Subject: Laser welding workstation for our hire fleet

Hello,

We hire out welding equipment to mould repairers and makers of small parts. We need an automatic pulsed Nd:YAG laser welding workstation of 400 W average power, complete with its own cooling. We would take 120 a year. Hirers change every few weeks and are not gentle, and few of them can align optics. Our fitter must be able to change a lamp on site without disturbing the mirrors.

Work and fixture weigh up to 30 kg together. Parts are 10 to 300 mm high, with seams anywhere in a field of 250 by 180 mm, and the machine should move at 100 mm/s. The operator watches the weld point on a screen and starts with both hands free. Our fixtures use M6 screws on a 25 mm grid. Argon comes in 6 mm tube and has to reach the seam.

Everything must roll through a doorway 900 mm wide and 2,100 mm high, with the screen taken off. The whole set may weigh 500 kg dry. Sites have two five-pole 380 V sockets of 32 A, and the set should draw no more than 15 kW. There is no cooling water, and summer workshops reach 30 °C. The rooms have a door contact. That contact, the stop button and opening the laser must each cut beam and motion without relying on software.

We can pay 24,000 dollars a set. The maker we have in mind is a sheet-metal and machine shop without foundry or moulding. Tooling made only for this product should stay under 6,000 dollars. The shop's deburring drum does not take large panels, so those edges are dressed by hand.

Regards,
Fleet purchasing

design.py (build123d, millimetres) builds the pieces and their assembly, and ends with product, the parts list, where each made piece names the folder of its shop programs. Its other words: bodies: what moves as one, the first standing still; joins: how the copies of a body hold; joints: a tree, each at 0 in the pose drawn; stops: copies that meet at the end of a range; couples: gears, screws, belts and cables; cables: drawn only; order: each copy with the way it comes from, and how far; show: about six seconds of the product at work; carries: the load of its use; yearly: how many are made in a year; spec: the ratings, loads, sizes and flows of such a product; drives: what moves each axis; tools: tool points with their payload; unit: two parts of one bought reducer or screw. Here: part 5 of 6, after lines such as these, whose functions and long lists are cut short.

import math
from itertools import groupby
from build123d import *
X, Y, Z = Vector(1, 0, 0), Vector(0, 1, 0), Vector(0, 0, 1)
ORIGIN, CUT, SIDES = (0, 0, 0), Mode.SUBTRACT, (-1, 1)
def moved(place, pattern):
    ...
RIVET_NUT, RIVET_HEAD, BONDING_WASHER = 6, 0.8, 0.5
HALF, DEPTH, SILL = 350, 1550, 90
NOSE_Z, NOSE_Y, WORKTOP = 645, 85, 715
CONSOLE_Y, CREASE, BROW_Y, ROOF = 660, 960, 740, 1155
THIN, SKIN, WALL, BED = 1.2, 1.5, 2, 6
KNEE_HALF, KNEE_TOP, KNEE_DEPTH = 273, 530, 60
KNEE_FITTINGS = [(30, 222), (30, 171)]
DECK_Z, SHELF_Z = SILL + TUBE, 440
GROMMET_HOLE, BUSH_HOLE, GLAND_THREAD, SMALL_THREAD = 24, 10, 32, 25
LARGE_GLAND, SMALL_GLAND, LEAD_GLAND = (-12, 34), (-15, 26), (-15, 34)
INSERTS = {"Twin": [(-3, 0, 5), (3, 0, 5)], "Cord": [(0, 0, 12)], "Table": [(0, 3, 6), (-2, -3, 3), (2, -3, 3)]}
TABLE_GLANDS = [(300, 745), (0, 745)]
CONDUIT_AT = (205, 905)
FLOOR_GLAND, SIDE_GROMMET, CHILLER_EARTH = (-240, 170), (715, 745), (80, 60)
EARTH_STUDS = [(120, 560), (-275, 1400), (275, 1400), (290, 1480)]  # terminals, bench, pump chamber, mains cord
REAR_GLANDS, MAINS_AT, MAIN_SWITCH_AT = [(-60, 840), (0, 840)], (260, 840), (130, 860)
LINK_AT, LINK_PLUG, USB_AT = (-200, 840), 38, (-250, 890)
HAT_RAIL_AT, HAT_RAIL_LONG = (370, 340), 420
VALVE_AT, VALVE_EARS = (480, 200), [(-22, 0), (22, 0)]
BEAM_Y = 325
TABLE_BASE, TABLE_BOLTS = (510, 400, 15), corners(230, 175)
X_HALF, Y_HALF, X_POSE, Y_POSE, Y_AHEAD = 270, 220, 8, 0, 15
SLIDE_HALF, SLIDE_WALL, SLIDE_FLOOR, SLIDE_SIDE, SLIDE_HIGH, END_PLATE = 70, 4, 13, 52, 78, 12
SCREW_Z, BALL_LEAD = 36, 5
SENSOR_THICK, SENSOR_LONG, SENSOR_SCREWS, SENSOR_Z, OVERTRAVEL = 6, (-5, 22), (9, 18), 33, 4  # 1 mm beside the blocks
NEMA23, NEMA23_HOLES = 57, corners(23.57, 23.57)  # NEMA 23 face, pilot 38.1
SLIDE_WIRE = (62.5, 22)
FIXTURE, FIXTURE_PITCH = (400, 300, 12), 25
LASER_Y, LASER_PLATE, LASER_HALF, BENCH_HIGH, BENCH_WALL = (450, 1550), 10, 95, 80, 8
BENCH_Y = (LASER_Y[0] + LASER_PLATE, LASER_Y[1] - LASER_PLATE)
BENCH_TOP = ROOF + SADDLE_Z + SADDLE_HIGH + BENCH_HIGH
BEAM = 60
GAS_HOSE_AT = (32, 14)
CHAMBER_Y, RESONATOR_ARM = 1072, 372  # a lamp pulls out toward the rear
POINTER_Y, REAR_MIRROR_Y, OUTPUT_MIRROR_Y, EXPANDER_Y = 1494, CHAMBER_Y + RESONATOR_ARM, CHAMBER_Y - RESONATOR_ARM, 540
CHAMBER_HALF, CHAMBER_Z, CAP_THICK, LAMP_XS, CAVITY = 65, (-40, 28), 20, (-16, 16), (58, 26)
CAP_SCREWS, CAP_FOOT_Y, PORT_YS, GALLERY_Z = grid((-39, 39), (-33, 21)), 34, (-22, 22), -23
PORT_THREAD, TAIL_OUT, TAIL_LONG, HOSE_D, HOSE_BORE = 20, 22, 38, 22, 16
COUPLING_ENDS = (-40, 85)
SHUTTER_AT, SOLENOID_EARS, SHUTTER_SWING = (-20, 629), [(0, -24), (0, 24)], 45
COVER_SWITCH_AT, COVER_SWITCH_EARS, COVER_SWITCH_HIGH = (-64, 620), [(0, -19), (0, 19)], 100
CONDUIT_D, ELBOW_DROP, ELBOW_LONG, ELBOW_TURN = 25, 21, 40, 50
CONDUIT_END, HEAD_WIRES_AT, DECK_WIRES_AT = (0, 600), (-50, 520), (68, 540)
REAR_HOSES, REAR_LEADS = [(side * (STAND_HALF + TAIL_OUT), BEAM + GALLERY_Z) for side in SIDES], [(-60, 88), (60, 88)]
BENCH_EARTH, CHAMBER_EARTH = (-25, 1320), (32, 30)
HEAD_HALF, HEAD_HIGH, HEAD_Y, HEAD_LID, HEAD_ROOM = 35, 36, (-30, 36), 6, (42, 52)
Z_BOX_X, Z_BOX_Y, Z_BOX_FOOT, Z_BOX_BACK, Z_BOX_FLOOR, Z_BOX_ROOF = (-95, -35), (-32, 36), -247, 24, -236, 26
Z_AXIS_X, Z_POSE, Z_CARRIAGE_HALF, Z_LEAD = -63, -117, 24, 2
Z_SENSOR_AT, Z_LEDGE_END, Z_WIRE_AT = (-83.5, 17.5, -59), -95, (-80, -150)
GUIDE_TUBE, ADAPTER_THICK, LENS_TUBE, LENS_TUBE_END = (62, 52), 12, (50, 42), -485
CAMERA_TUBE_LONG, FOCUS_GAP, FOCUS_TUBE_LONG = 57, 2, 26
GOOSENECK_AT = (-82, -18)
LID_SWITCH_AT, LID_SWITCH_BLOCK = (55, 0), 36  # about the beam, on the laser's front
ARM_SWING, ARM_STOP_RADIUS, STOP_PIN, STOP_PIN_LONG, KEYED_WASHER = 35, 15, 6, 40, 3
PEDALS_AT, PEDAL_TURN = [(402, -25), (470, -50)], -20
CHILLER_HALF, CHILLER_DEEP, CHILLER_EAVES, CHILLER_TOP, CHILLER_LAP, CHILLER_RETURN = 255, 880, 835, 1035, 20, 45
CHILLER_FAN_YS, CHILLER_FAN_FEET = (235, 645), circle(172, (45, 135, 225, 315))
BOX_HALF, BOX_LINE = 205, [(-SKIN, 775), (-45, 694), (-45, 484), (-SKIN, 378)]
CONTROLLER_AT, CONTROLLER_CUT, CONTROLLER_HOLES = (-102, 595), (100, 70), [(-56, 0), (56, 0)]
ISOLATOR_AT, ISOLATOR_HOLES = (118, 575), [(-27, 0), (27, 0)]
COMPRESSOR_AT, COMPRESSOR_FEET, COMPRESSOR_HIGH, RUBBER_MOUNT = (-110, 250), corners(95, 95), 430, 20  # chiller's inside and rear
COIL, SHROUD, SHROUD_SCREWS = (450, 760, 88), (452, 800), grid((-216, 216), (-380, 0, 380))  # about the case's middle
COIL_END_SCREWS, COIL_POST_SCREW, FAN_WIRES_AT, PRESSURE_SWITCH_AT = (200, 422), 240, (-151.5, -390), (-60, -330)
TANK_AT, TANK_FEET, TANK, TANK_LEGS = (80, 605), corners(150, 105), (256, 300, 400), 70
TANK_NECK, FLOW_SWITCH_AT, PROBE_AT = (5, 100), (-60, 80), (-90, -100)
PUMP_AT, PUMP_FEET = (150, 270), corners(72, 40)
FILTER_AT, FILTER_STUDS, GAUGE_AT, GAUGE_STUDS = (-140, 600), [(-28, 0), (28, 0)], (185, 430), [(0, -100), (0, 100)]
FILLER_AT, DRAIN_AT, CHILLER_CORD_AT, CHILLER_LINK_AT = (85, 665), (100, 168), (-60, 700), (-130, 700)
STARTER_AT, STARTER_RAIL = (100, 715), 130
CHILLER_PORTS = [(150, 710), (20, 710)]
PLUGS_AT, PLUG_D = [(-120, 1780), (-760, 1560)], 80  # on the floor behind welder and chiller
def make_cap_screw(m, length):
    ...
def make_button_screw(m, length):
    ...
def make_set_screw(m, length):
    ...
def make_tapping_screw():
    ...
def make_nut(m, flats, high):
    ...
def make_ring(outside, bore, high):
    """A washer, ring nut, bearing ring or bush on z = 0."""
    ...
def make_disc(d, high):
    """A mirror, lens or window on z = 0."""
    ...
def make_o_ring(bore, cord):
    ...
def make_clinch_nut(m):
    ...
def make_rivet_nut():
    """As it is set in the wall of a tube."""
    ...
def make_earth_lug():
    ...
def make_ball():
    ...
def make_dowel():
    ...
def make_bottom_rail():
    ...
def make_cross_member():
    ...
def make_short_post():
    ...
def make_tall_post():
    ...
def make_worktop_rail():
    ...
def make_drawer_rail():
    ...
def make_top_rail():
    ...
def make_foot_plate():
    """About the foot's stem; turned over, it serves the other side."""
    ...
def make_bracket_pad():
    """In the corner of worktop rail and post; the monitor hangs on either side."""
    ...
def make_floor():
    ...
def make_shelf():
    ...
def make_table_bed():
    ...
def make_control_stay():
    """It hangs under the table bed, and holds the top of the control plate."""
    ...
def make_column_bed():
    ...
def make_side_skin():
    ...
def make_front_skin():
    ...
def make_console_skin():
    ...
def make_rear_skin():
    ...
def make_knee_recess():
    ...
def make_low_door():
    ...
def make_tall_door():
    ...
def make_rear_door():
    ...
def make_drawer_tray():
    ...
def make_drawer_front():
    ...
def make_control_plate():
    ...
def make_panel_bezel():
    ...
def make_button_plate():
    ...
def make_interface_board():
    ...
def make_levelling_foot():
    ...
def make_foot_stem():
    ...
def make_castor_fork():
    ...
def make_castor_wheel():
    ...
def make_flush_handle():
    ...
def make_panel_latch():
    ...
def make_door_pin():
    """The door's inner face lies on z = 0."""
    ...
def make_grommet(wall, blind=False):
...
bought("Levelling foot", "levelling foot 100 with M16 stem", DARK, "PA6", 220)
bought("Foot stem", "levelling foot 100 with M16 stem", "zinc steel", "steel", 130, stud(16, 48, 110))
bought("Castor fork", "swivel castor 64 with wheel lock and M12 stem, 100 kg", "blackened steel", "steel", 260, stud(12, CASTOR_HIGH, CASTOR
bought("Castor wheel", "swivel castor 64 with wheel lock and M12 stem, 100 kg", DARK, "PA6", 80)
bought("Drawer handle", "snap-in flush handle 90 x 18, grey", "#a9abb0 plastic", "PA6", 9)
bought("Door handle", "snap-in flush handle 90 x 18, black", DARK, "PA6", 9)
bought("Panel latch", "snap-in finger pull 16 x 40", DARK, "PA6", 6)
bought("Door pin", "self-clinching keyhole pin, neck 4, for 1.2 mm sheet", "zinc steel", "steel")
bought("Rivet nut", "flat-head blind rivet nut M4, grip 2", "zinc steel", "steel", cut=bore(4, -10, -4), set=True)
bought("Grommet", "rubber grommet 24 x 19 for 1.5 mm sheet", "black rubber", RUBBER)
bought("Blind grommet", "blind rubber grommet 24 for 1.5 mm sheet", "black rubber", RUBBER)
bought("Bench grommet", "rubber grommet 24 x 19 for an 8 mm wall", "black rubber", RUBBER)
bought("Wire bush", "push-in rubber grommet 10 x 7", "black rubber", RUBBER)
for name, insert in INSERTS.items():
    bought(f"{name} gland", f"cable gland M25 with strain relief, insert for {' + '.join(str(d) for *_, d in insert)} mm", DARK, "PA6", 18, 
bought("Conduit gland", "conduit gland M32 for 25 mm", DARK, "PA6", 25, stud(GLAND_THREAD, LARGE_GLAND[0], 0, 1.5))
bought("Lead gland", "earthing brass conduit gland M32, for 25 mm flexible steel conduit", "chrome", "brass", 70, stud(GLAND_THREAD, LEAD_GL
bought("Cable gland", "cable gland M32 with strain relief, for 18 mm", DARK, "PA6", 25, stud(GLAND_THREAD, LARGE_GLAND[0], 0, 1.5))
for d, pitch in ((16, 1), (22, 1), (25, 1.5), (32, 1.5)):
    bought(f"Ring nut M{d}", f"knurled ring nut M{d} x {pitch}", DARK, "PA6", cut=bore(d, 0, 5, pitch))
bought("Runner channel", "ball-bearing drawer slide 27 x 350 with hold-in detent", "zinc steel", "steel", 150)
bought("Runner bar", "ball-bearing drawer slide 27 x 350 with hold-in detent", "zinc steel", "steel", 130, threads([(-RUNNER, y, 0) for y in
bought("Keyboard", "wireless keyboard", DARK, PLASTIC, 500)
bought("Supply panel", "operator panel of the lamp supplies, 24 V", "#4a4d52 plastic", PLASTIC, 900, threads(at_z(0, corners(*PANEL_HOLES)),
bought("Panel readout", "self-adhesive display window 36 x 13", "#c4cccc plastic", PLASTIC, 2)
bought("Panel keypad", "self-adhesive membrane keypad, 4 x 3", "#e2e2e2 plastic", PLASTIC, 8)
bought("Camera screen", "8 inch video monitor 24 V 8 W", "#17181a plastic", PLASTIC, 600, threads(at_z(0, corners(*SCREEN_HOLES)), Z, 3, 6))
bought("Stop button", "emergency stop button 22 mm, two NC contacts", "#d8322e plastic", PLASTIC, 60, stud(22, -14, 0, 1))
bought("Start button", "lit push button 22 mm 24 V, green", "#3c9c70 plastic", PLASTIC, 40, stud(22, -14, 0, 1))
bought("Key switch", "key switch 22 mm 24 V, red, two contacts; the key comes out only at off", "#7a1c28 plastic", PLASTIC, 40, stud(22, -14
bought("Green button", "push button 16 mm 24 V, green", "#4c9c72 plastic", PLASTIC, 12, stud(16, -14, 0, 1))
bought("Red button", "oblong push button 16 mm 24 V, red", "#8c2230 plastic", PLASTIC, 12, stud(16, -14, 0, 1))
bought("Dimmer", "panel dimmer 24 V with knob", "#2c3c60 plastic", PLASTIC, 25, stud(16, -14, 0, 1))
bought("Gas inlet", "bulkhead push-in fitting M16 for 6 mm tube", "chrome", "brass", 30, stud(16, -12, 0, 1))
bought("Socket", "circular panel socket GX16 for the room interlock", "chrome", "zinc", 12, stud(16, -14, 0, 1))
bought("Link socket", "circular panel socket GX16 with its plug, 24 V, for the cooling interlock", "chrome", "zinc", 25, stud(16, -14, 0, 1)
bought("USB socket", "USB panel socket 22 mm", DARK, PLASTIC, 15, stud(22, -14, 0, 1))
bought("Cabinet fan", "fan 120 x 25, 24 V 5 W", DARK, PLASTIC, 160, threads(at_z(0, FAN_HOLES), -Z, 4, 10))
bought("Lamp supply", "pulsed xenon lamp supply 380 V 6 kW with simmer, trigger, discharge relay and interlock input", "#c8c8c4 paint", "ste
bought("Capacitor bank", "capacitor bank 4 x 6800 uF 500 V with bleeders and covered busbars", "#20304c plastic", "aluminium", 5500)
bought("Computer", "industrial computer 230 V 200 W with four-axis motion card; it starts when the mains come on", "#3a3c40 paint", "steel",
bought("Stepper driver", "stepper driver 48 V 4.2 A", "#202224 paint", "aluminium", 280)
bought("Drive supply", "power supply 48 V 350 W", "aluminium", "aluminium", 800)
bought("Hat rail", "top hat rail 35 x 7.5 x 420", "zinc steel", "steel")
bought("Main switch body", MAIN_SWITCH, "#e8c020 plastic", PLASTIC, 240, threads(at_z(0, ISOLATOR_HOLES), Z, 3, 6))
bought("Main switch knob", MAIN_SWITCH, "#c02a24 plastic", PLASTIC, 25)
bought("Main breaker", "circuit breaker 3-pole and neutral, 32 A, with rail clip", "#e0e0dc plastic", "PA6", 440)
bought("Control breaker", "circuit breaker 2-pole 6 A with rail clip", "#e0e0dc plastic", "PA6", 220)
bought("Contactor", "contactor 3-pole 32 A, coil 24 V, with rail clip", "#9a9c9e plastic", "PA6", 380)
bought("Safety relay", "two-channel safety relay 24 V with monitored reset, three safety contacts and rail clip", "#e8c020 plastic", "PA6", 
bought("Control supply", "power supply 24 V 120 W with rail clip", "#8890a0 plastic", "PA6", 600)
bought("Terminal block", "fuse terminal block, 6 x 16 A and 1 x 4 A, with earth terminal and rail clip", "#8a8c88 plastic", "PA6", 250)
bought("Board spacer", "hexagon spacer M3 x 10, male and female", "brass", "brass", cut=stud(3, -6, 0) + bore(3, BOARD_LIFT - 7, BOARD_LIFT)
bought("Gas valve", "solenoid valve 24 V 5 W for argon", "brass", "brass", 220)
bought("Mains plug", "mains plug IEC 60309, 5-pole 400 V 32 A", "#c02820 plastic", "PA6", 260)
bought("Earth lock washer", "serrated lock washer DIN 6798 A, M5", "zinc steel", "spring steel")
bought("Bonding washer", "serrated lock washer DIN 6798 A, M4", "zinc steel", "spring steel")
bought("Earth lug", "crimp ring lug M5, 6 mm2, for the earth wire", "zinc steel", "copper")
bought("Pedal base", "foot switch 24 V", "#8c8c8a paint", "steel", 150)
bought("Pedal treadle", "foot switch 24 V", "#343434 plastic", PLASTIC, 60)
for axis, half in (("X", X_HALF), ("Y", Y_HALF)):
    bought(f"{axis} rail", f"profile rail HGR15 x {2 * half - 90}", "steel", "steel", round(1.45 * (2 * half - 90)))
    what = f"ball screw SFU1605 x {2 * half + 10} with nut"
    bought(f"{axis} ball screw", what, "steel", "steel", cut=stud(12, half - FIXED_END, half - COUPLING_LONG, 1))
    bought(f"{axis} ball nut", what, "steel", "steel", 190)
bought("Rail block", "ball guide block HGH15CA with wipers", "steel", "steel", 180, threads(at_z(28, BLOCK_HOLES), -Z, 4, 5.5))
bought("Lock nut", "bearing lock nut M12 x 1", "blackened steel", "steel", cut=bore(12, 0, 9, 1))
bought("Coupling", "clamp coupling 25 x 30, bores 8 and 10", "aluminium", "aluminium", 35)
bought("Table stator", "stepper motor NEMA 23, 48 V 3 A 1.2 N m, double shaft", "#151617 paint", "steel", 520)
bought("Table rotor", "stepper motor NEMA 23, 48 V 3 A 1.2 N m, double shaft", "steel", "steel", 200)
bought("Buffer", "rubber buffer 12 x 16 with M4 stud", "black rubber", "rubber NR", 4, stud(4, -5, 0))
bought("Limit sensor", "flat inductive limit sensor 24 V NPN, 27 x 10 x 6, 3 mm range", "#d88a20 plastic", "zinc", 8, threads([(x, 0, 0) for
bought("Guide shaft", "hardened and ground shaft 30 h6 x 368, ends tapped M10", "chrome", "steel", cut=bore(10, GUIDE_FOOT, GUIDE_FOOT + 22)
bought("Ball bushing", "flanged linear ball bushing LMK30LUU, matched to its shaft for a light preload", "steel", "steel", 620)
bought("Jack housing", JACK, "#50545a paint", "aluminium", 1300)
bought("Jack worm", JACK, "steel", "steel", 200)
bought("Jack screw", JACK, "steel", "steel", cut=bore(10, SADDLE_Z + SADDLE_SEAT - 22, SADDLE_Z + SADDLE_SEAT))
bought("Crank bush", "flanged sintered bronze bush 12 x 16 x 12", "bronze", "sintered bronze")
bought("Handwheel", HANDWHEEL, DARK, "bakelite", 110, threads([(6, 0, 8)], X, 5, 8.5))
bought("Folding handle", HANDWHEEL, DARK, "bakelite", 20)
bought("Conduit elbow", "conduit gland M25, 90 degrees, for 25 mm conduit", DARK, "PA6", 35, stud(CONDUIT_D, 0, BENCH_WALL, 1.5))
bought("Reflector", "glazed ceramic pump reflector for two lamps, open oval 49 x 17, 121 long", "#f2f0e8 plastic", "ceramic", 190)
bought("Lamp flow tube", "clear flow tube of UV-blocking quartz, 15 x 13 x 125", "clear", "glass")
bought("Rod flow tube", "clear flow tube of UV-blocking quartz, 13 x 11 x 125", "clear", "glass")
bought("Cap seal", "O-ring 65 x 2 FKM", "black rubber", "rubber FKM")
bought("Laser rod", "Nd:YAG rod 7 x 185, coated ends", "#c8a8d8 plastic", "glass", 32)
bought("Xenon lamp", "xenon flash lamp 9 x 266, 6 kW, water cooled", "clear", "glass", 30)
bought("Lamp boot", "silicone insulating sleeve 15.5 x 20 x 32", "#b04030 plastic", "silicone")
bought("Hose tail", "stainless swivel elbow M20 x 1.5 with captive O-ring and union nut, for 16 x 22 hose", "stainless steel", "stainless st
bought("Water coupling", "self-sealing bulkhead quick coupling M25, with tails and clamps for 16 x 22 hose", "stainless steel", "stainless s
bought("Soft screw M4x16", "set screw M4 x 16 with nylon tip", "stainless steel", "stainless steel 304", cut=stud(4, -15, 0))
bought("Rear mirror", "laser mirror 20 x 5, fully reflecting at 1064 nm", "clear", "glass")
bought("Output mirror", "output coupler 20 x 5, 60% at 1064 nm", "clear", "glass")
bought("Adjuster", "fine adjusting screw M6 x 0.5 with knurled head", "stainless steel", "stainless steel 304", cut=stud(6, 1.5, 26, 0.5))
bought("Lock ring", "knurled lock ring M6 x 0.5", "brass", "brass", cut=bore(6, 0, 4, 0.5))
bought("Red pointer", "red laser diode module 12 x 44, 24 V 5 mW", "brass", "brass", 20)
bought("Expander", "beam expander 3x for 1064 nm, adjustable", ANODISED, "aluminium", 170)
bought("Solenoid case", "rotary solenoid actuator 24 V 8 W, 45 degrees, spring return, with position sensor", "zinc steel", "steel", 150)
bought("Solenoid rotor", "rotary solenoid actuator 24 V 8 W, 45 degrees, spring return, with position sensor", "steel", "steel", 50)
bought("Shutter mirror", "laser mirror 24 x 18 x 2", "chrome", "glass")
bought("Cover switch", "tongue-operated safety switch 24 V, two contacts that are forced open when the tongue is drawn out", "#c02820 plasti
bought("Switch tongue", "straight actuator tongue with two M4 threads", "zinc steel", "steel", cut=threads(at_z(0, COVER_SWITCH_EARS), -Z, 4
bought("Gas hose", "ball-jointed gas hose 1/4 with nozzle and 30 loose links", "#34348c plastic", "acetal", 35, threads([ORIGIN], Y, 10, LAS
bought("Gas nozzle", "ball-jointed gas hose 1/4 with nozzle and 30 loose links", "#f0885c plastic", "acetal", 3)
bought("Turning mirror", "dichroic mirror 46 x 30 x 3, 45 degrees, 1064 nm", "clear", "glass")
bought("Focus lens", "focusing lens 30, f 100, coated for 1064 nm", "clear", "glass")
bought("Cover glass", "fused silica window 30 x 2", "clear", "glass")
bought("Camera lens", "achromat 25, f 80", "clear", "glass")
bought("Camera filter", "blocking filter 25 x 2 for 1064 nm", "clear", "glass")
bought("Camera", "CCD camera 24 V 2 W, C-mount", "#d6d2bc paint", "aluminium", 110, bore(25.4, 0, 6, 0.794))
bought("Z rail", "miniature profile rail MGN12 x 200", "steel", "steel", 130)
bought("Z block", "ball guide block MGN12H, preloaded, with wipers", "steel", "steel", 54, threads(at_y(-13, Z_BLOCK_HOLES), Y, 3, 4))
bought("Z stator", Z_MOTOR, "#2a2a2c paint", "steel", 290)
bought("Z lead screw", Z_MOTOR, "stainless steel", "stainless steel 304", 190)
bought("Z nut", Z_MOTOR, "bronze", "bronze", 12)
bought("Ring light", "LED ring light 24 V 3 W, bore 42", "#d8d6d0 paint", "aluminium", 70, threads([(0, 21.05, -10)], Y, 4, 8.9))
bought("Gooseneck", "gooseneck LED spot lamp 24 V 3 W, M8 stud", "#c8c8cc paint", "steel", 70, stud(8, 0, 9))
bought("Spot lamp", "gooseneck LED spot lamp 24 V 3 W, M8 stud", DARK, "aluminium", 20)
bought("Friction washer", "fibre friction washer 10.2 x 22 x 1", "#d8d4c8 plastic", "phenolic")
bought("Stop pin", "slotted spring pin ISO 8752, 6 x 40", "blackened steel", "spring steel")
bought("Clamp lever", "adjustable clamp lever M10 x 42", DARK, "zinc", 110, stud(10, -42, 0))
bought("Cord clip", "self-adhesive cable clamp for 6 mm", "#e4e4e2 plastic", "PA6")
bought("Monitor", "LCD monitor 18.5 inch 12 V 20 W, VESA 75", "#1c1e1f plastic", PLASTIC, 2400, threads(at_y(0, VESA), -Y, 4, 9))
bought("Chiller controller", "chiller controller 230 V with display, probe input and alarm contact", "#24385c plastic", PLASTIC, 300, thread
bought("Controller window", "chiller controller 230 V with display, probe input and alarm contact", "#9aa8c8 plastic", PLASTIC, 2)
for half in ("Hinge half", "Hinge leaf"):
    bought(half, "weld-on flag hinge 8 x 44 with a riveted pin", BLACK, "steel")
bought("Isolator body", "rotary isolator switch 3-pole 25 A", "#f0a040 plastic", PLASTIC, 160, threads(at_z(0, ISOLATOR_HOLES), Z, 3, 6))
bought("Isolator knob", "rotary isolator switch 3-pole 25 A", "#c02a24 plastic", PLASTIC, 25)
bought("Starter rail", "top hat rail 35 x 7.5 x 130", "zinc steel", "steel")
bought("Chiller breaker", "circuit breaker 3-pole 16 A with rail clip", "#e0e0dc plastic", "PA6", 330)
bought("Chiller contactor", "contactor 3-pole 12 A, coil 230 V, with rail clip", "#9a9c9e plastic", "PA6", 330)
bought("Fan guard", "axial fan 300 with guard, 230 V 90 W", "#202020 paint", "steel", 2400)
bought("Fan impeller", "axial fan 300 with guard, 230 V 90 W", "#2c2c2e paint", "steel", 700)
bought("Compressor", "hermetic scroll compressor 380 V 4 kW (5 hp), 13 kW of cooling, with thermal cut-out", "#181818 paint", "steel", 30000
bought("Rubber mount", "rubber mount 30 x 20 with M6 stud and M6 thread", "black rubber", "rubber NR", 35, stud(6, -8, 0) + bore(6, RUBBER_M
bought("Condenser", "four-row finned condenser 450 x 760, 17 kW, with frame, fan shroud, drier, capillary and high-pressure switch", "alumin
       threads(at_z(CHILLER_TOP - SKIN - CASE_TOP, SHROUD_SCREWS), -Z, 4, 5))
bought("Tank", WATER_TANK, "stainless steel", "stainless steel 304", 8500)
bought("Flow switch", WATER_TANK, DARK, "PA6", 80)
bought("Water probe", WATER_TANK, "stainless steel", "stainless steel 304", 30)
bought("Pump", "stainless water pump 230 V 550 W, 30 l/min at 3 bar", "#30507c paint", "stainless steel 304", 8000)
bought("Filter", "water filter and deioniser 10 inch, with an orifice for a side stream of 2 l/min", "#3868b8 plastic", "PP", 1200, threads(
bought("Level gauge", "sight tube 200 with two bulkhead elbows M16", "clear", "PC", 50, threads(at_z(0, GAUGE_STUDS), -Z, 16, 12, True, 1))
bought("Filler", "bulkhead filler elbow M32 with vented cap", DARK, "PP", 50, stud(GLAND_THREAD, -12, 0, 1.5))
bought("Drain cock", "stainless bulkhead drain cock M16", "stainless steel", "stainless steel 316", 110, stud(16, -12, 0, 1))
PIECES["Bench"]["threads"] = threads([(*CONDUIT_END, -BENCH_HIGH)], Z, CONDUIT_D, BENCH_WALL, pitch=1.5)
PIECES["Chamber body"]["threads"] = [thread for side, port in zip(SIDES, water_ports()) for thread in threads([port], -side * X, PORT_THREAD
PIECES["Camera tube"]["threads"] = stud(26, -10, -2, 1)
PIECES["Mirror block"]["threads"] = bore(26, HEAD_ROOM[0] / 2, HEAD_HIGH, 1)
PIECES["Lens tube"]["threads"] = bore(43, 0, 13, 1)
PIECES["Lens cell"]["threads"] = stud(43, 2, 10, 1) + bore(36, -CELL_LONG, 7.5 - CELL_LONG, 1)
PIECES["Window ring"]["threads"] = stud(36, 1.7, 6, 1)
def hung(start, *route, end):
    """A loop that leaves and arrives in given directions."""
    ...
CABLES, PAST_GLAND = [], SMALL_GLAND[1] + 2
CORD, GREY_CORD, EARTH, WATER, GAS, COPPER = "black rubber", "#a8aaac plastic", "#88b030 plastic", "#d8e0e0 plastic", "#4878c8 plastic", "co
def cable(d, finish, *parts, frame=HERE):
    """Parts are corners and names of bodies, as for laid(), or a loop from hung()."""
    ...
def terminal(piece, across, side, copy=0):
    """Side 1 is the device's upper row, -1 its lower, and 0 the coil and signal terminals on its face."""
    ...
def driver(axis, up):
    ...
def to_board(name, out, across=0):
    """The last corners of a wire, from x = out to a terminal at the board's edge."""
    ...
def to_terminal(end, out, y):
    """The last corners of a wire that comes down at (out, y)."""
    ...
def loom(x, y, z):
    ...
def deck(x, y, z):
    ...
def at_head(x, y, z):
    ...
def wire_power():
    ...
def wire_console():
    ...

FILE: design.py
def wire_table():
    x_slide, y_slide = SHOP.at(Pos(0, BEAM_Y, WORKTOP + TABLE_BASE[2])), SHOP.at(Pos(X_POSE, BEAM_Y + Y_AHEAD, WORKTOP + TABLE_BASE[2] + SLIDE_HIGH) * Rot(Z=90))
    x_loops = [[(338, 430, 745), (322, 520, 722)], [(294, 440, 728), (294, 520, 721)], [(303, 440, 735), (303, 520, 721)]]
    y_loops = [[(-95, 615, 828), "frame", (-150, 595, 772), (-105, 545, 730), (-30, 565, 738)],
               [(-85, 612, 812), "frame", (-132, 595, 768), (-98, 558, 724), (-35, 577, 728)],
               [(-85, 618, 806), "frame", (-146, 600, 758), (-108, 553, 723), (-25, 566, 723)]]
    for axis, slide, half, body, gland, loops, out in (("X", x_slide, X_HALF, "frame", TABLE_GLANDS[0], x_loops, 282), ("Y", y_slide, Y_HALF, "X carriage", TABLE_GLANDS[1], y_loops, 274)):
        ports = [[(gland[0] + u, CONSOLE_Y + y, gland[1] + v) for y in (-PAST_GLAND, 16 + 4 * d + u)] for u, v, d in INSERTS["Table"]]
        plug, (mouth, inside) = tuple(slide.point(half + END_PLATE + 46, NEMA23 / 2 + 6, SCREW_Z)), ports[0]
        x = {"X": 248, "Y": 180}[axis]
        cable(6, CORD, hung(Vector(slide.way(Y)), body, plug, *loops[0], mouth, end=Y), mouth, inside, (x, inside[1], 650), *to_terminal(driver(axis, -8), x, inside[1]))
        for x, step, loop, (mouth, inside) in zip(sensor_places(half), (-2, 2), loops[1:], ports[1:]):
            (y, z), start = SLIDE_WIRE, x + SENSOR_LONG[1]
            low = z + 0.8 * step
            channel = [tuple(slide.point(*p)) for p in ((start, y, SENSOR_Z), (start + 8, y, SENSOR_Z), (start + 30, y, low), (half + END_PLATE + 3, y, low))]
            cable(3, CORD, body, *channel, hung(Vector(slide.way(X)), body, channel[-1], *loop, mouth, end=Y),
                  mouth, inside, (out + step, inside[1], 640), (out + step, inside[1], 142), *to_board(f"{axis} limits", out + step, -step))


PEDAL_CORDS = [[(-153, 70), (-55, 34), (152, 101), (255, 125), (305, 175), (380, 200), (435, 285), (504, 338), (608, 320), (667, 233), (631, 157), (539, 108)],
               [(-158, 60), (-55, 24), (152, 91), (258, 115), (308, 165), (385, 178), (486, 272), (564, 305), (632, 245), (590, 180), (470, 150), (430, 85)]]


def wire_pedals():
    heading = Rot(Z=PEDAL_TURN) * Pos(Y=-1)
    for step, at, floor in zip((3, -3), PEDALS_AT[::-1], PEDAL_CORDS):
        x, y = FLOOR_GLAND[0] + step, FLOOR_GLAND[1]
        end, mouth = tuple((Pos(*at) * Rot(Z=PEDAL_TURN) * Pos(0, 44, 16)).position), (x, y, DECK_Z - PAST_GLAND)
        lying = [(u, v, 4 + 5 * (step < 0 and u > 560)) for u, v in floor]
        cable(5, CORD, *to_board("pedals", 55 - step, -step)[::-1], (55 - step, 250, 165), (55 - step, 115 + step, 165), (x, 115 + step, 175), (x, y, 175), mouth,
              hung(-Z, mouth, (x + 4, y - 15 + step, 45), (x + 35, y - 55 + step, 11), *lying, end, end=heading.position))


def wire_laser():
    """Conduit, leads and hoses hang in loops that are long enough for the whole lift."""
    elbow = SHOP.at(Pos(deck(*CONDUIT_END, -BENCH_HIGH - ELBOW_DROP)) * Rot(Z=ELBOW_TURN))
    inward, socket = Vector(elbow.way(-X)), elbow.point(ELBOW_LONG + 20, 0, 0)
    cable(CONDUIT_D, CORD, loom(0, 0, ROOF - 12), loom(0, 0, ROOF + 36),
          hung(Z, loom(0, 0, ROOF + 36), (262, 905, 1365), "laser", (250, 878, 1455), (185, 815, 1486), (115, 738, 1443), socket, end=inward),
          "laser", tuple(socket), tuple(elbow.point(0, 0, 0)))
    mouth = ROOF - 12
    cable(5, CORD, loom(0, -7, mouth), loom(0, -7, 730), (165, 705, 690), *to_terminal(driver("Z", -8), 165, 705))
    cable(5, GREY_CORD, loom(7, 0, mouth), loom(7, 0, 715), (220, 715, 690), (220, 715, 278), *to_board("laser", 220))
    cable(3, CORD, loom(0, 0, mouth), loom(0, 0, 800), (146, CONDUIT_AT[1], 800), (146, 735, 760), *to_terminal(terminal("Safety relay", 8, -1), 146, 735))
    (y, z), (port, high) = KNEE_FITTINGS[1], VALVE_AT
    cable(6, GAS, (-KNEE_HALF - 22, y, z), (-325, y, z), (-325, 75, z), (100, 75, z), (100, port, 150), (WALL + 14, port, 150), (WALL + 14, port, high - 28))
    cable(6, GAS, (WALL + 14, port, high + 28), (WALL + 14, port, 265), (155, port, 265), (155, 715, 265), (155, 715, 700), loom(0, 7, 700), loom(0, 7, mouth))

    def from_conduit(hole, u, v, high, end):
        """Through the bench's void to a hole in its deck or bottom; each wire keeps its place (u, v) in the bundle."""
        (x0, y0), (x1, y1) = CONDUIT_END, hole
        return ["laser", deck(x0 + u, y0 + v, -BENCH_HIGH - ELBOW_DROP), deck(x0 + u, y0 + v, high), deck(x1 + u + 3 * math.copysign(1, -x1), y1 + v, high), deck(x1 + u + 3 * math.copysign(1, -x1), y1 + v, end)]

    under = lambda u, v, high, low: from_conduit(HEAD_WIRES_AT, u, v, high, -BENCH_HIGH - low)
    back, (x, z) = Z_BOX_Y[1], Z_WIRE_AT
    cable(5, GREY_CORD, *under(-7, -4, -45, 20), at_head(Z_AXIS_X, 60, -160), at_head(Z_AXIS_X, 60, HEAD_HIGH + 9), at_head(Z_AXIS_X, 27, HEAD_HIGH + 9))
    cable(4, CORD, *under(-2, -6, -38, 14), at_head(-45, 55, -154), at_head(-45, 55, 40), at_head(-10, 50, 150), at_head(-10, 35, 228), at_head(4, 0, 225), at_head(4, 0, HEAD_HIGH + CAMERA_TUBE_LONG + FOCUS_GAP + FOCUS_TUBE_LONG + 62))
    cable(2.5, CORD, *under(-9, 1, -33, 28), at_head(x, 80, -168), at_head(x, back + 15, z + 1.5), at_head(x, 15, z + 1.5), at_head(x, Z_SENSOR_AT[1], Z_SENSOR_AT[2] - SENSOR_LONG[1]))
    cable(2.5, CORD, *under(-6, 6, -28, 34), at_head(x, 80, -174), at_head(x, back + 15, z - 1.5), at_head(x, GOOSENECK_AT[1], z - 1.5), at_head(*GOOSENECK_AT, Z_BOX_FOOT + 9))
    start = under(-2, 2, -23, 40)
    ring = LENS_TUBE_END - 18
    cable(3, CORD, *start, hung(-Z, "laser", start[-1], at_head(-25, 75, -225), at_head(-25, 45, -315), at_head(-91, 35, -388), at_head(-103, 30, -425), "lens tube", at_head(-55, 35, -488),
                                at_head(-15, 48, -440), at_head(30, 38, -392), at_head(82, 10, -444), at_head(71, 0, -491), at_head(30, 0, ring), end=-X))
    over = lambda u, v, high, top: from_conduit(DECK_WIRES_AT, u, v, high, top)
    x, z = GAS_HOSE_AT
    cable(6, GAS, *over(3, -5.5, -45, z + 8), deck(x, 500, z), deck(x, BENCH_Y[0] + 2, z))
    x, y = SHUTTER_AT
    cable(3, CORD, *over(8, 0, -32, 14), deck(60, 588, 14), deck(25, 588, 14), deck(25, y, 14), deck(x + 17.5, y, 14))
    x, y = COVER_SWITCH_AT
    cable(3, CORD, *over(3, 3, -26, 22), deck(60, 590, 22), deck(x, 590, 22), deck(x, y - 12, 22))
    u, v = LID_SWITCH_AT  # the lid's switch is wired in series from the cover's
    cable(3, CORD, "laser", deck(x, y - 12, 32), deck(x, 590, 32), deck(u, 590, 32), deck(u, 480, BEAM + v), deck(u, LASER_Y[0] - LID_SWITCH_BLOCK, BEAM + v))
    cable(2.5, CORD, *over(5, 7, -20, 104), deck(20, 640, 104), deck(20, 1531, 104), deck(0, 1531, BEAM), deck(0, POINTER_Y + 28, BEAM))


def wire_lamps():
    """Each earthed steel conduit holds the two leads of one lamp, and an earth wire."""
    inside, lug = LEAD_GLAND[0], 3.4
    for (x, z), side, (gland, high), (stud_x, stud_y) in zip(REAR_LEADS, SIDES, REAR_GLANDS, EARTH_STUDS[1:]):
        wall, plate = (gland, DEPTH + LEAD_GLAND[1] + 2, high), deck(x, LASER_Y[1] + LEAD_GLAND[1] + 2, z)
        cable(CONDUIT_D, CORD, (gland, DEPTH + inside, high), wall, hung(Y, wall, (gland - 10, 1690, 800), (gland - 40, 1810, 900), (gland - 70, 1840, 1220), "laser", (x - 100, 1740, 1560), plate, end=-Y),
              "laser", plate, deck(x, LASER_Y[1] + inside, z))
        for end in SIDES:
            step, clamp, lamp, colour = -4.5 * end * side, CHAMBER_Y + end * 147, LAMP_XS[side > 0], "#c03028 plastic" if end > 0 else CORD
            y = 1450 - 2.5 * step
            source = [(gland + step, 1450, SHELF_Z + WALL + 220)] if side > 0 else [(-220, y, 300), (-285, y, 300), (-285, y, high + 3)]
            cable(8, colour, *source, (gland + step, 1450 if side > 0 else y, high + 3), (gland + step, DEPTH + inside, high + 3))
            cable(8, colour, "laser", deck(x + step, LASER_Y[1] + inside, z + 3), deck(x + step, clamp + (100 if end > 0 else -55), z + 3), deck(lamp, clamp + (50 if end > 0 else -55), BEAM), deck(lamp, clamp, BEAM))
        floor = DECK_Z + WALL + lug
        cable(5, EARTH, (stud_x, stud_y - 18, floor), (stud_x, stud_y - 60, floor), (stud_x, stud_y - 60, 715), (gland + 25 * side, 1400, 715), (gland + 25 * side, 1480, high - 40),
              (gland, 1505, high - 6), (gland, DEPTH + inside, high - 6))
        (u, v), top = (CHAMBER_EARTH, BEAM + CHAMBER_Z[1] + lug) if side > 0 else (BENCH_EARTH, lug)
        run = [deck(u, 1385, z - 6), deck(u, 1345, 102), deck(u, 1190, 102), deck(u, 1160, top), deck(u, CHAMBER_Y + v + 18, top)] if side > 0 else [deck(u, v + 45, top), deck(u, v + 18, top)]
        cable(5, EARTH, "laser", deck(x, LASER_Y[1] + inside, z - 6), deck(x, 1415, z - 6), *run)


def link_chiller():
    """Two hoses and the interlock cable; each comes off at both ends."""
    case = lambda x, y, z: tuple(CHILLER.point(x, y, z))
    out, (inner, outer) = Vector(CHILLER.way(Y)), COUPLING_ENDS
    for (port, z), (x, high), tail, drop in zip(CHILLER_PORTS, REAR_HOSES, PORT_YS, (0, 40)):
        wall, plate = case(port, CHILLER_DEEP + outer, z), deck(x, LASER_Y[1] + outer, high)
        cable(HOSE_D, WATER, hung(out, wall, case(port + 20, 1130 + drop, 600), (-400, 1640 + drop, 420 - drop), (-230 + drop, 1730 + drop, 700), "laser", (x / 2 - 170, 1770 + drop / 2, 1380), plate, end=-Y))
        cable(HOSE_D, WATER, "laser", deck(x, LASER_Y[1] + inner, high), deck(x, CHAMBER_Y + tail + TAIL_LONG - 16, high))
    x, z = CHILLER_CORD_AT
    wall = case(x, CHILLER_DEEP + PAST_GLAND, z)
    cable(12, CORD, case(ISOLATOR_AT[0], 10, ISOLATOR_AT[1] + 8), case(ISOLATOR_AT[0], 100, ISOLATOR_AT[1] + 8), case(x, 300, z), wall,
          hung(out, wall, case(x, 1020, 520), (-690, 1420, 60), (-650, 1510, 14), (*PLUGS_AT[1], PLUG_D / 2), end=-X))
    (port, z), (x, high) = CHILLER_LINK_AT, LINK_AT
    cable(5, GREY_CORD, hung(out, case(port, CHILLER_DEEP + LINK_PLUG, z), case(port + 20, 1100, 600), (-640, 1560, 300), (-400, 1600, 280), (-250, 1640, 720), (x, DEPTH + LINK_PLUG, high), end=-Y))
    cable(5, GREY_CORD, (x, DEPTH - 14, high), (x, 1500, high), (x, 1500, 900), (-230, 730, 900), (-230, 730, 165), (90, 660, 142), *to_board("flow", 90))


def pipe_chiller():
    inside = lambda d, finish, *corners: cable(d, finish, *corners, frame=CHILLER.frame)
    (tank_x, tank_y), (pump_x, pump_y), (wide, long, high) = TANK_AT, PUMP_AT, TANK
    left, front, back, top = tank_x - wide / 2, tank_y - long / 2, tank_y + long / 2, CHILLER_FLOOR + TANK_LEGS + high
    neck, switch, probe = moved(Pos(*TANK_AT), [TANK_NECK, FLOW_SWITCH_AT, PROBE_AT])
    (flow, z), (home, _), tail = *CHILLER_PORTS, CHILLER_DEEP + COUPLING_ENDS[0]
    inside(26, WATER, (pump_x, front, 172), (pump_x, pump_y + 120, 172))
    inside(HOSE_D, WATER, (pump_x, pump_y + 85, 262), (flow, pump_y + 85, z), (flow, tail, z))
    inside(HOSE_D, WATER, (*switch, top + 60), (*switch, z), (home, tail, z))
    # The deioniser lies in a side stream, from the pump's outlet back to the tank.
    (outlet, z), (inlet, _) = moved(Pos(*FILTER_AT), FILTER_STUDS)
    inside(10, WATER, (pump_x - 15, pump_y + 85, 250), (60, pump_y + 85, 250), (60, 425, 250), (inlet, 425, 250), (inlet, 790, 250), (inlet, 790, z), (inlet, CHILLER_DEEP - 30, z))
    inside(10, WATER, (outlet, CHILLER_DEEP - 30, z), (outlet, tank_y, z), (left + 25, tank_y, z), (left + 25, tank_y, top))
    inside(24, WATER, (FILLER_AT[0], CHILLER_DEEP - 35, FILLER_AT[1]), (*neck, FILLER_AT[1]), (*neck, top + 15))
    for d, stub, (x, z) in [(12, 28, DRAIN_AT)] + [(8, 26, at) for at in moved(Pos(*GAUGE_AT), GAUGE_STUDS)]:
        inside(d, WATER, (x, CHILLER_DEEP - stub, z), (x, back, z))
    # Discharge and suction pipes each have a loop, which takes up the compressor's shaking.
    (x, y), foot, coil = COMPRESSOR_AT, CHILLER_FLOOR + RUBBER_MOUNT, CASE_TOP - COIL[2]
    inside(12, COPPER, (x, y, foot + COMPRESSOR_HIGH), (x, y, 620), (x, 390, 620), (x, 390, 300), (-200, 390, 300), (-200, 390, coil))
    inside(6, COPPER, (-200, 690, coil), (-200, 690, 320), (left, 690, 320))
    inside(16, COPPER, (20, front, 500), (20, 300, 500), (20, 300, 220), (20, y - 112, 220), (20, y - 112, 530), (x, y - 112, 530), (x, y - 112, foot + 310))
    (x, z), face = CONTROLLER_AT, BOX_LINE[1][0] + 36

    def starter(piece, across, side):
        (_, high, deep), (place,) = STARTER_DEVICES[piece]
        return STARTER_AT[0] - place + across, SKIN + deep - 18, STARTER_AT[1] + side * (high / 2 - 8)

    def jumper(d, start, end, y):
        inside(d, CORD, start, (start[0], y, start[2]), (end[0], y, end[2]), end)

    jumper(8, (ISOLATOR_AT[0] + 13, 10, ISOLATOR_AT[1] - 2), starter("Chiller breaker", 18, -1), 85)
    jumper(7, starter("Chiller breaker", 0, 1), starter("Chiller contactor", 0, 1), 95)
    jumper(6, starter("Chiller breaker", 18, 1), (x + 38, face, z), 125)
    jumper(3, starter("Chiller contactor", -14, -1), (x + 38, face, z + 20), 85)
    inside(4, EARTH, (ISOLATOR_AT[0] + 6, 10, ISOLATOR_AT[1] - 10), (ISOLATOR_AT[0] + 6, 100, ISOLATOR_AT[1] - 30), (CHILLER_EARTH[0], 100, 400),
           (CHILLER_EARTH[0], 100, CHILLER_FLOOR + 3.4), (CHILLER_EARTH[0], CHILLER_EARTH[1] + 18, CHILLER_FLOOR + 3.4))
    start = starter("Chiller contactor", 4, -1)
    inside(8, CORD, start, (start[0], 100, start[2]), (start[0] - 30, 100, 600), (50, COMPRESSOR_AT[1], 560), (50, COMPRESSOR_AT[1], 380), (COMPRESSOR_AT[0] + 87.5, COMPRESSOR_AT[1], 380))
    inside(7, CORD, (x + 10, face, z - 20), (x + 10, 30, z - 20), (pump_x, 30, 172), (pump_x, pump_y - 130, 172))
    (hole_x, hole_y), (switch_x, switch_y) = moved(Pos(Y=CHILLER_DEEP / 2), [FAN_WIRES_AT, PRESSURE_SWITCH_AT])
    for side, y in zip(SIDES, CHILLER_FAN_YS):
        start, lane = x - 30 + 8 * side, hole_x + 2.5 * side
        inside(4, CORD, (start, face, z + 20), (start, hole_y, z + 20), (lane, hole_y, 700), (lane, hole_y, 910 - 10 * side), (hole_x, y, 910 - 10 * side), (hole_x, y, CHILLER_TOP + 42), (-50, y, CHILLER_TOP + 42))
    inside(4, CORD, (x + 10, face, z + 20), (x + 10, switch_y, z + 20), (switch_x, switch_y, 690), (switch_x, switch_y, coil - 40))
    inside(3, GREY_CORD, (x - 40, face, z), (x - 40, 80, z), (-160, 200, 650), (-160, probe[1], 650), (*probe, 650), (*probe, top + 30))
    # The interlock runs from the socket through the controller's alarm contact and the flow switch.
    inside(4, GREY_CORD, (x - 25, face, z), (x - 25, 80, z), (-140, 200, 670), (-140, 780, 670), (switch[0], 780, top + 30), (switch[0], switch[1] + 18, top + 30))
    inside(5, GREY_CORD, (x - 10, face, z), (x - 10, 80, z), (CHILLER_LINK_AT[0], 200, CHILLER_LINK_AT[1]), (CHILLER_LINK_AT[0], CHILLER_DEEP - 14, CHILLER_LINK_AT[1]))


for loom_of in (wire_power, wire_console, wire_table, wire_pedals, wire_laser, wire_lamps, link_chiller, pipe_chiller):
    loom_of()


def copies(name, piece):
    return [place * piece for place in PLACES[name]]


if __name__ == "__main__":
    assembly = Compound(children=[
        *copies("Bottom rail", make_bottom_rail()),  # Bottom rail
        *copies("Cross member", make_cross_member()),  # Cross member
        *copies("Floor", make_floor()),  # Floor
        *copies("Clinch nut M5", make_clinch_nut(5)),  # Clinch nut M5
        *copies("Short post", make_short_post()),  # Short post
        *copies("Tall post", make_tall_post()),  # Tall post
        *copies("Shelf", make_shelf()),  # Shelf
        *copies("Drawer rail", make_drawer_rail()),  # Drawer rail
        *copies("Worktop rail", make_worktop_rail()),  # Worktop rail
        *copies("Bracket pad", make_bracket_pad()),  # Bracket pad
        *copies("Top rail", make_top_rail()),  # Top rail
        *copies("Table bed", make_table_bed()),  # Table bed
        *copies("Control stay", make_control_stay()),  # Control stay
        *copies("Column bed", make_column_bed()),  # Column bed
        *copies("Foot plate", make_foot_plate()),  # Foot plate
        *copies("Front skin", make_front_skin()),  # Front skin
        *copies("Knee recess", make_knee_recess()),  # Knee recess
        *copies("Rear skin", make_rear_skin()),  # Rear skin
        *copies("Clinch nut M4", make_clinch_nut(4)),  # Clinch nut M4
        *copies("Console skin", make_console_skin()),  # Console skin
        *copies("Side skin", make_side_skin()),  # Side skin
        *copies("Levelling foot", make_levelling_foot()),  # Levelling foot
        *copies("Foot stem", make_foot_stem()),  # Foot stem
        *copies("Nut M16", make_nut(16, 24, 14.8)),  # Nut M16
        *copies("Castor fork", make_castor_fork()),  # Castor fork
        *copies("Castor wheel", make_castor_wheel()),  # Castor wheel
        *copies("Nut M12", make_nut(12, 18, 10.8)),  # Nut M12
        *copies("Capacitor bank", make_capacitor_bank()),  # Capacitor bank
        *copies("Lamp supply", make_lamp_supply()),  # Lamp supply
        *copies("Control plate", make_control_plate()),  # Control plate
        *copies("Clinch nut M3", make_clinch_nut(3)),  # Clinch nut M3
        *copies("Stepper driver", make_stepper_driver()),  # Stepper driver
        *copies("Drive supply", make_drive_supply()),  # Drive supply
        *copies("Gas valve", make_gas_valve()),  # Gas valve
        *copies("Hat rail", make_hat_rail(HAT_RAIL_LONG)),  # Hat rail
        *copies("Main breaker", make_rail_device(*RAIL_DEVICES["Main breaker"][0])),  # Main breaker
        *copies("Contactor", make_rail_device(*RAIL_DEVICES["Contactor"][0])),  # Contactor
        *copies("Terminal block", make_rail_device(*RAIL_DEVICES["Terminal block"][0])),  # Terminal block
        *copies("Control breaker", make_rail_device(*RAIL_DEVICES["Control breaker"][0])),  # Control breaker
        *copies("Control supply", make_rail_device(*RAIL_DEVICES["Control supply"][0])),  # Control supply
        *copies("Safety relay", make_rail_device(*RAIL_DEVICES["Safety relay"][0])),  # Safety relay
        *copies("Board spacer", make_board_spacer()),  # Board spacer
        *copies("Interface board", make_interface_board()),  # Interface board
        *copies("Computer", make_computer()),  # Computer
        *copies("Cabinet fan", make_cabinet_fan()),  # Cabinet fan
        *copies("Blind grommet", make_grommet(SKIN, blind=True)),  # Blind grommet
        *copies("Grommet", make_grommet(SKIN)),  # Grommet
        *copies("Lead gland", make_gland(GLAND_THREAD, LEAD_GLAND, [(0, 0, CONDUIT_D)])),  # Lead gland
        *copies("Ring nut M25", make_ring(32, 25, 5)),  # Ring nut M25
        *copies("Twin gland", make_gland(SMALL_THREAD, SMALL_GLAND, INSERTS["Twin"])),  # Twin gland
        *copies("Table gland", make_gland(SMALL_THREAD, SMALL_GLAND, INSERTS["Table"])),  # Table gland
        *copies("Conduit gland", make_gland(GLAND_THREAD, LARGE_GLAND, [(0, 0, CONDUIT_D)])),  # Conduit gland
        *copies("Ring nut M32", make_ring(40, 32, 5)),  # Ring nut M32
        *copies("Cable gland", make_gland(GLAND_THREAD, LARGE_GLAND, [(0, 0, 18)])),  # Cable gland
        *copies("Link socket", make_link_socket()),  # Link socket
        *copies("USB socket", make_usb_socket()),  # USB socket
        *copies("Main switch body", make_isolator_body()),  # Main switch body
        *copies("Main switch knob", make_isolator_knob()),  # Main switch knob
        *copies("Earth lock washer", make_ring(10, 5.3, 0.6)),  # Earth lock washer
        *copies("Earth lug", make_earth_lug()),  # Earth lug
        *copies("Socket", make_socket()),  # Socket
        *copies("Ring nut M16", make_ring(21, 16, 5)),  # Ring nut M16
        *copies("Gas inlet", make_bulkhead_fitting()),  # Gas inlet
        *copies("Panel bezel", make_panel_bezel()),  # Panel bezel
        *copies("Supply panel", make_supply_panel()),  # Supply panel
        *copies("Panel keypad", make_panel_keypad()),  # Panel keypad
        *copies("Panel readout", make_panel_readout()),  # Panel readout
        *copies("Camera screen", make_camera_screen()),  # Camera screen
        *copies("Key switch", make_key_switch()),  # Key switch
        *copies("Ring nut M22", make_ring(28, 22, 5)),  # Ring nut M22
        *copies("Start button", make_lit_switch()),  # Start button
        *copies("Stop button", make_stop_button()),  # Stop button
        *copies("Button plate", make_button_plate()),  # Button plate
        *copies("Green button", make_small_button()),  # Green button
        *copies("Red button", make_oblong_button()),  # Red button
        *copies("Dimmer", make_dimmer()),  # Dimmer
        *copies("Rivet nut", make_rivet_nut()),  # Rivet nut
        *copies("Runner channel", make_runner_channel()),  # Runner channel
        *copies("Runner bar", make_runner_bar()),  # Runner bar
        *copies("Drawer tray", make_drawer_tray()),  # Drawer tray
        *copies("Drawer front", make_drawer_front()),  # Drawer front
        *copies("Drawer handle", make_flush_handle()),  # Drawer handle
        *copies("Keyboard", make_keyboard()),  # Keyboard
        *copies("Table base", make_table_base()),  # Table base
        *copies("Dowel", make_dowel()),  # Dowel
        *copies("X base", make_x_base()),  # X base
        *copies("X rail", make_profile_rail(X_HALF)),  # X rail
        *copies("Limit sensor", make_limit_sensor()),  # Limit sensor
        *copies("Rail block", make_rail_block()),  # Rail block
        *copies("Carriage", make_carriage()),  # Carriage
        *copies("Bearing block", make_bearing_block()),  # Bearing block
        *copies("Bearing 7001 outer", make_ring(28, 17.7, 8)),  # Bearing 7001 outer
        *copies("Bearing 7001 inner", make_ring(17.5, 12, 8)),  # Bearing 7001 inner
        *copies("Bearing retainer", make_bearing_retainer()),  # Bearing retainer
        *copies("Buffer", make_buffer()),  # Buffer
        *copies("X ball screw", make_ball_screw(X_HALF)),  # X ball screw
        *copies("X ball nut", make_ball_nut()),  # X ball nut
        *copies("Lock nut", make_lock_nut()),  # Lock nut
        *copies("Coupling", make_coupling()),  # Coupling
        *copies("Motor plate", make_motor_plate()),  # Motor plate
        *copies("Wire bush", make_wire_bush()),  # Wire bush
        *copies("Table stator", make_table_stator()),  # Table stator
        *copies("Table rotor", make_table_rotor()),  # Table rotor
        *copies("Bearing 6000 outer", make_ring(26, 15.7, 8)),  # Bearing 6000 outer
        *copies("Bearing 6000 inner", make_ring(15.1, 10, 8)),  # Bearing 6000 inner
        *copies("Far plate", make_far_plate()),  # Far plate
        *copies("Table knob", make_table_knob()),  # Table knob
        *copies("X cover", make_x_cover()),  # X cover
        *copies("Y base", make_y_base()),  # Y base
        *copies("Y rail", make_profile_rail(Y_HALF)),  # Y rail
        *copies("Y ball screw", make_ball_screw(Y_HALF)),  # Y ball screw
        *copies("Y ball nut", make_ball_nut()),  # Y ball nut
        *copies("Y cover", make_y_cover()),  # Y cover
        *copies("Fixture plate", make_fixture_plate()),  # Fixture plate
        *copies("Column cap", make_column_cap()),  # Column cap
        *copies("Ball bushing", make_ball_bushing()),  # Ball bushing
        *copies("Jack housing", make_jack_housing()),  # Jack housing
        *copies("Jack worm", make_jack_worm()),  # Jack worm
        *copies("Jack screw", make_jack_screw()),  # Jack screw
        *copies("Crank shaft", make_crank_shaft()),  # Crank shaft
        *copies("Column wall", make_column_wall()),  # Column wall
        *copies("Crank wall", make_crank_wall()),  # Crank wall
        *copies("Crank bush", make_crank_bush()),  # Crank bush
        *copies("Handwheel", make_handwheel()),  # Handwheel
        *copies("Folding handle", make_folding_handle()),  # Folding handle
        *copies("Column base", make_column_base()),  # Column base
        *copies("Guide shaft", make_guide_shaft()),  # Guide shaft
        *copies("Saddle", make_saddle()),  # Saddle
        *copies("Stop washer", make_stop_washer()),  # Stop washer
        *copies("Bench", make_bench()),  # Bench
        *copies("Conduit elbow", make_conduit_elbow()),  # Conduit elbow
        *copies("Bench grommet", make_grommet(BENCH_WALL)),  # Bench grommet
        *copies("Chamber body", make_chamber_body()),  # Chamber body
        *copies("Hose tail", make_hose_tail()),  # Hose tail
        *copies("Reflector", make_reflector()),  # Reflector
        *copies("Rod flow tube", make_flow_tube(7)),  # Rod flow tube
        *copies("Lamp flow tube", make_flow_tube(9)),  # Lamp flow tube
        *copies("Cavity end", make_cavity_end()),  # Cavity end
        *copies("Cap seal", make_cap_seal()),  # Cap seal
        *copies("Chamber cap", make_chamber_cap()),  # Chamber cap
        *copies("Laser rod", make_disc(7, 185)),  # Laser rod
        *copies("Xenon lamp", make_xenon_lamp()),  # Xenon lamp
        *copies("O-ring 9x2", make_o_ring(9, 2)),  # O-ring 9x2
        *copies("O-ring 7x2", make_o_ring(7, 2)),  # O-ring 7x2
        *copies("Gland plate", make_gland_plate()),  # Gland plate
        *copies("Lamp clamp", make_lamp_clamp()),  # Lamp clamp
        *copies("Lamp boot", make_ring(20, 15.5, 32)),  # Lamp boot
        *copies("Optic stand", make_optic_stand()),  # Optic stand
        *copies("Pivot ball", make_ball()),  # Pivot ball
        *copies("Mirror plate", make_mirror_plate()),  # Mirror plate
        *copies("Rear mirror", make_disc(20, 5)),  # Rear mirror
        *copies("Wave washer", make_ring(9, 4.3, 0.5)),  # Wave washer
        *copies("Lock ring", make_ring(12, 6, 4)),  # Lock ring
        *copies("Adjuster", make_adjuster()),  # Adjuster
        *copies("Output mirror", make_disc(20, 5)),  # Output mirror
        *copies("Pointer sleeve", make_pointer_sleeve()),  # Pointer sleeve
        *copies("Red pointer", make_disc(12, 44)),  # Red pointer
        *copies("Expander", make_expander()),  # Expander
        *copies("Solenoid case", make_solenoid_case()),  # Solenoid case
        *copies("Solenoid rotor", make_solenoid_rotor()),  # Solenoid rotor
        *copies("Shutter arm", make_shutter_arm()),  # Shutter arm
        *copies("Shutter mirror", make_flat_mirror(24, 18, 2)),  # Shutter mirror
        *copies("Beam dump", make_beam_dump()),  # Beam dump
        *copies("Cover switch", make_cover_switch()),  # Cover switch
        *copies("Laser front", make_laser_front()),  # Laser front
        *copies("Snout", make_snout()),  # Snout
        *copies("Laser rear", make_laser_rear()),  # Laser rear
        *copies("Water coupling", make_water_coupling()),  # Water coupling
        *copies("Gas hose", make_gas_hose()),  # Gas hose
        *copies("Gas nozzle", make_gas_nozzle()),  # Gas nozzle
        *copies("Mirror block", make_mirror_block()),  # Mirror block
        *copies("Mirror carrier", make_mirror_carrier()),  # Mirror carrier
        *copies("Turning mirror", make_flat_mirror(30, 46, MIRROR_THICK)),  # Turning mirror
        *copies("O-ring 16x2", make_o_ring(16, 2)),  # O-ring 16x2
        *copies("Mirror lid", make_mirror_lid()),  # Mirror lid
        *copies("Tube adapter", make_tube_adapter()),  # Tube adapter
        *copies("Z housing", make_z_housing()),  # Z housing
        *copies("Z rail", make_z_rail()),  # Z rail
        *copies("Z block", make_z_block()),  # Z block
        *copies("Z carriage", make_z_carriage()),  # Z carriage
        *copies("Guide tube", make_guide_tube()),  # Guide tube
        *copies("Lens tube", make_lens_tube()),  # Lens tube
        *copies("Z stator", make_z_stator()),  # Z stator
        *copies("Z lead screw", make_z_screw()),  # Z lead screw
        *copies("Z nut", make_z_nut()),  # Z nut
        *copies("Bearing 688 outer", make_ring(16, 11.2, 5)),  # Bearing 688 outer
        *copies("Bearing 688 inner", make_ring(10.6, 8, 5)),  # Bearing 688 inner
        *copies("Focus knob", make_focus_knob()),  # Focus knob
        *copies("Z cover", make_z_cover()),  # Z cover
        *copies("Lens cell", make_lens_cell()),  # Lens cell

        *copies("Focus lens", make_disc(30, 5)),  # Focus lens
        *copies("Lens spacer", make_lens_spacer()),  # Lens spacer
        *copies("Cover glass", make_disc(30, 2)),  # Cover glass
        *copies("Window ring", make_window_ring()),  # Window ring
        *copies("Ring light", make_ring_light()),  # Ring light
        *copies("Gooseneck", make_gooseneck()),  # Gooseneck
        *copies("Spot lamp", make_spot_lamp()),  # Spot lamp
        *copies("Camera tube", make_camera_tube()),  # Camera tube
        *copies("Camera filter", make_disc(25, 2)),  # Camera filter
        *copies("Camera lens", make_disc(25, 5)),  # Camera lens
        *copies("Focus tube", make_focus_tube()),  # Focus tube
        *copies("Camera", make_camera()),  # Camera
        *copies("Laser cover", make_laser_cover()),  # Laser cover
        *copies("Switch tongue", make_switch_tongue()),  # Switch tongue
        *copies("Switch block", make_switch_block()),  # Switch block
        *copies("Bonding washer", make_ring(8, 4.3, BONDING_WASHER)),  # Bonding washer
        *copies("Low door", make_low_door()),  # Low door
        *copies("Door pin", make_door_pin()),  # Door pin
        *copies("Door handle", make_flush_handle()),  # Door handle
        *copies("Tall door", make_tall_door()),  # Tall door
        *copies("Rear door", make_rear_door()),  # Rear door
        *copies("Arm bracket", make_arm_bracket()),  # Arm bracket
        *copies("Stop pin", make_ring(STOP_PIN + 0.04, 3.6, STOP_PIN_LONG)),  # Stop pin
        *copies("Friction washer", make_ring(22, 10.2, 1)),  # Friction washer
        *copies("Monitor arm", make_monitor_arm()),  # Monitor arm
        *copies("Cord clip", make_cord_clip()),  # Cord clip
        *copies("Keyed washer", make_keyed_washer()),  # Keyed washer
        *copies("Clamp lever", make_clamp_lever()),  # Clamp lever
        *copies("Post spacer", make_post_spacer()),  # Post spacer
        *copies("Monitor post", make_monitor_post()),  # Monitor post
        *copies("Monitor", make_monitor()),  # Monitor
        *copies("Pedal base", make_pedal_base()),  # Pedal base
        *copies("Pedal treadle", make_pedal_treadle()),  # Pedal treadle
        *copies("Mains plug", make_mains_plug()),  # Mains plug
        *copies("Chiller base", make_chiller_base()),  # Chiller base
        *copies("Clinch nut M6", make_clinch_nut(6)),  # Clinch nut M6
        *copies("Chiller bearer", make_chiller_bearer()),  # Chiller bearer
        *copies("Chiller front", make_chiller_front()),  # Chiller front
        *copies("Chiller rear", make_chiller_rear()),  # Chiller rear
        *copies("Chiller post", make_chiller_post()),  # Chiller post
        *copies("Starter rail", make_hat_rail(STARTER_RAIL)),  # Starter rail
        *copies("Chiller breaker", make_rail_device(*BREAKER)),  # Chiller breaker
        *copies("Chiller contactor", make_rail_device(*CONTACTOR)),  # Chiller contactor
        *copies("Control box", make_control_box()),  # Control box
        *copies("Right cheek", make_right_cheek()),  # Right cheek
        *copies("Left cheek", make_left_cheek()),  # Left cheek
        *copies("Hinge half", make_hinge_half()),  # Hinge half
        *copies("Hinge leaf", make_hinge_half()),  # Hinge leaf
        *copies("Chiller controller", make_chiller_controller()),  # Chiller controller
        *copies("Controller window", make_controller_window()),  # Controller window
        *copies("Isolator body", make_isolator_body()),  # Isolator body
        *copies("Isolator knob", make_isolator_knob()),  # Isolator knob
        *copies("Compressor", make_compressor()),  # Compressor
        *copies("Rubber mount", make_rubber_mount()),  # Rubber mount
        *copies("Condenser", make_condenser()),  # Condenser
        *copies("Tank", make_tank()),  # Tank
        *copies("Flow switch", make_flow_switch()),  # Flow switch
        *copies("Water probe", make_water_probe()),  # Water probe
        *copies("Pump", make_pump()),  # Pump
        *copies("Filter", make_filter()),  # Filter
        *copies("Level gauge", make_level_gauge()),  # Level gauge
        *copies("Filler", make_filler()),  # Filler
        *copies("Drain cock", make_drain_cock()),  # Drain cock
        *copies("Cord gland", make_gland(SMALL_THREAD, SMALL_GLAND, INSERTS["Cord"])),  # Cord gland
        *copies("Chiller hood", make_chiller_hood()),  # Chiller hood
        *copies("Fan guard", make_fan_guard()),  # Fan guard
        *copies("Fan impeller", make_fan_impeller()),  # Fan impeller
        *copies("Chiller side", make_chiller_side()),  # Chiller side
        *copies("Panel latch", make_panel_latch()),  # Panel latch
        *copies("Cap screw M5x8", make_cap_screw(5, 8)),  # Cap screw M5x8
        *copies("Button screw M4x8", make_button_screw(4, 8)),  # Button screw M4x8
        *copies("Button screw M4x6", make_button_screw(4, 6)),  # Button screw M4x6
        *copies("Button screw M3x6", make_button_screw(3, 6)),  # Button screw M3x6
        *copies("Button screw M4x10", make_button_screw(4, 10)),  # Button screw M4x10
        *copies("Earth screw M5x8", make_cap_screw(5, 8)),  # Earth screw M5x8
        *copies("Cap screw M3x8", make_cap_screw(3, 8)),  # Cap screw M3x8
        *copies("Cap screw M3x6", make_cap_screw(3, 6)),  # Cap screw M3x6
        *copies("Button screw M4x12", make_button_screw(4, 12)),  # Button screw M4x12
        *copies("Cap screw M6x16", make_cap_screw(6, 16)),  # Cap screw M6x16
        *copies("Cap screw M6x10", make_cap_screw(6, 10)),  # Cap screw M6x10
        *copies("Cap screw M4x20", make_cap_screw(4, 20)),  # Cap screw M4x20
        *copies("Button screw M3x8", make_button_screw(3, 8)),  # Button screw M3x8
        *copies("Cap screw M4x10", make_cap_screw(4, 10)),  # Cap screw M4x10
        *copies("Cap screw M6x50", make_cap_screw(6, 50)),  # Cap screw M6x50
        *copies("Cap screw M5x20", make_cap_screw(5, 20)),  # Cap screw M5x20
        *copies("Cap screw M5x16", make_cap_screw(5, 16)),  # Cap screw M5x16
        *copies("Cap screw M4x16", make_cap_screw(4, 16)),  # Cap screw M4x16
        *copies("Set screw M4x12", make_set_screw(4, 12)),  # Set screw M4x12
        *copies("Cap screw M6x20", make_cap_screw(6, 20)),  # Cap screw M6x20
        *copies("Cap screw M6x70", make_cap_screw(6, 70)),  # Cap screw M6x70
        *copies("Set screw M5x5", make_set_screw(5, 5)),  # Set screw M5x5
        *copies("Cap screw M5x30", make_cap_screw(5, 30)),  # Cap screw M5x30
        *copies("Set screw M5x8", make_set_screw(5, 8)),  # Set screw M5x8
        *copies("Cap screw M10x25", make_cap_screw(10, 25)),  # Cap screw M10x25
        *copies("Cap screw M4x12", make_cap_screw(4, 12)),  # Cap screw M4x12
        *copies("Set screw M4x5", make_set_screw(4, 5)),  # Set screw M4x5
        *copies("Soft screw M4x16", make_set_screw(4, 16)),  # Soft screw M4x16
        *copies("Cap screw M4x25", make_cap_screw(4, 25)),  # Cap screw M4x25
        *copies("Set screw M3x8", make_set_screw(3, 8)),  # Set screw M3x8
        *copies("Set screw M5x12", make_set_screw(5, 12)),  # Set screw M5x12
        *copies("Cap screw M4x40", make_cap_screw(4, 40)),  # Cap screw M4x40
        *copies("Cap screw M4x45", make_cap_screw(4, 45)),  # Cap screw M4x45
        *copies("Bright screw M4x20", make_cap_screw(4, 20)),  # Bright screw M4x20
        *copies("Bright screw M4x12", make_cap_screw(4, 12)),  # Bright screw M4x12
        *copies("Cap screw M5x70", make_cap_screw(5, 70)),  # Cap screw M5x70
        *copies("Cap screw M3x10", make_cap_screw(3, 10)),  # Cap screw M3x10
        *copies("Button screw M3x16", make_button_screw(3, 16)),  # Button screw M3x16
        *copies("Cap screw M3x20", make_cap_screw(3, 20)),  # Cap screw M3x20
        *copies("Button screw M3x10", make_button_screw(3, 10)),  # Button screw M3x10
        *copies("Cap screw M3x55", make_cap_screw(3, 55)),  # Cap screw M3x55
        *copies("Bright screw M3x8", make_cap_screw(3, 8)),  # Bright screw M3x8
        *copies("Set screw M4x8", make_set_screw(4, 8)),  # Set screw M4x8
        *copies("Cap screw M10x35", make_cap_screw(10, 35)),  # Cap screw M10x35
        *copies("Tapping screw 4.2x9.5", make_tapping_screw()),  # Tapping screw 4.2x9.5
    ])

X_RANGE = [end - X_POSE for end in slide_travel(X_HALF)]
Y_RANGE = [end - Y_POSE for end in slide_travel(Y_HALF)]
Z_RANGE = [Z_BOX_FLOOR + Z_CARRIAGE_HALF - Z_POSE, -HEAD_HIGH - ADAPTER_THICK - LENS_TUBE_TOP]
X_AXIS_Z = WORKTOP + TABLE_BASE[2] + SCREW_Z
BEAM_Z = BENCH_TOP + BEAM
PLATE_TOP = WORKTOP + TABLE_BASE[2] + 2 * SLIDE_HIGH + FIXTURE[2]


def joint(name, kind, carrier, moves, at, axis, **more):
    return {"name": name, "type": kind, "on": carrier, "moves": moves, "at": list(at), "axis": list(axis), **more}


def stops(name, ends, *pairs):
    return [{"joint": name, "at": at, "between": list(pair)} for at, pair in zip(ends, pairs)]


product = {
    "name": "Automatic Nd:YAG laser welding workstation",
    "yearly": 120,
    "pieces": PIECES,
    "bodies": BODIES,
    # Castor nuts and the screws in slides, knobs, shutter and mirror carrier go in with thread locker, which is not listed
    # The sockets of the four screws that hold the switch tongues are filled with epoxy resin after fitting, which is not listed either
    "joins": JOINS,
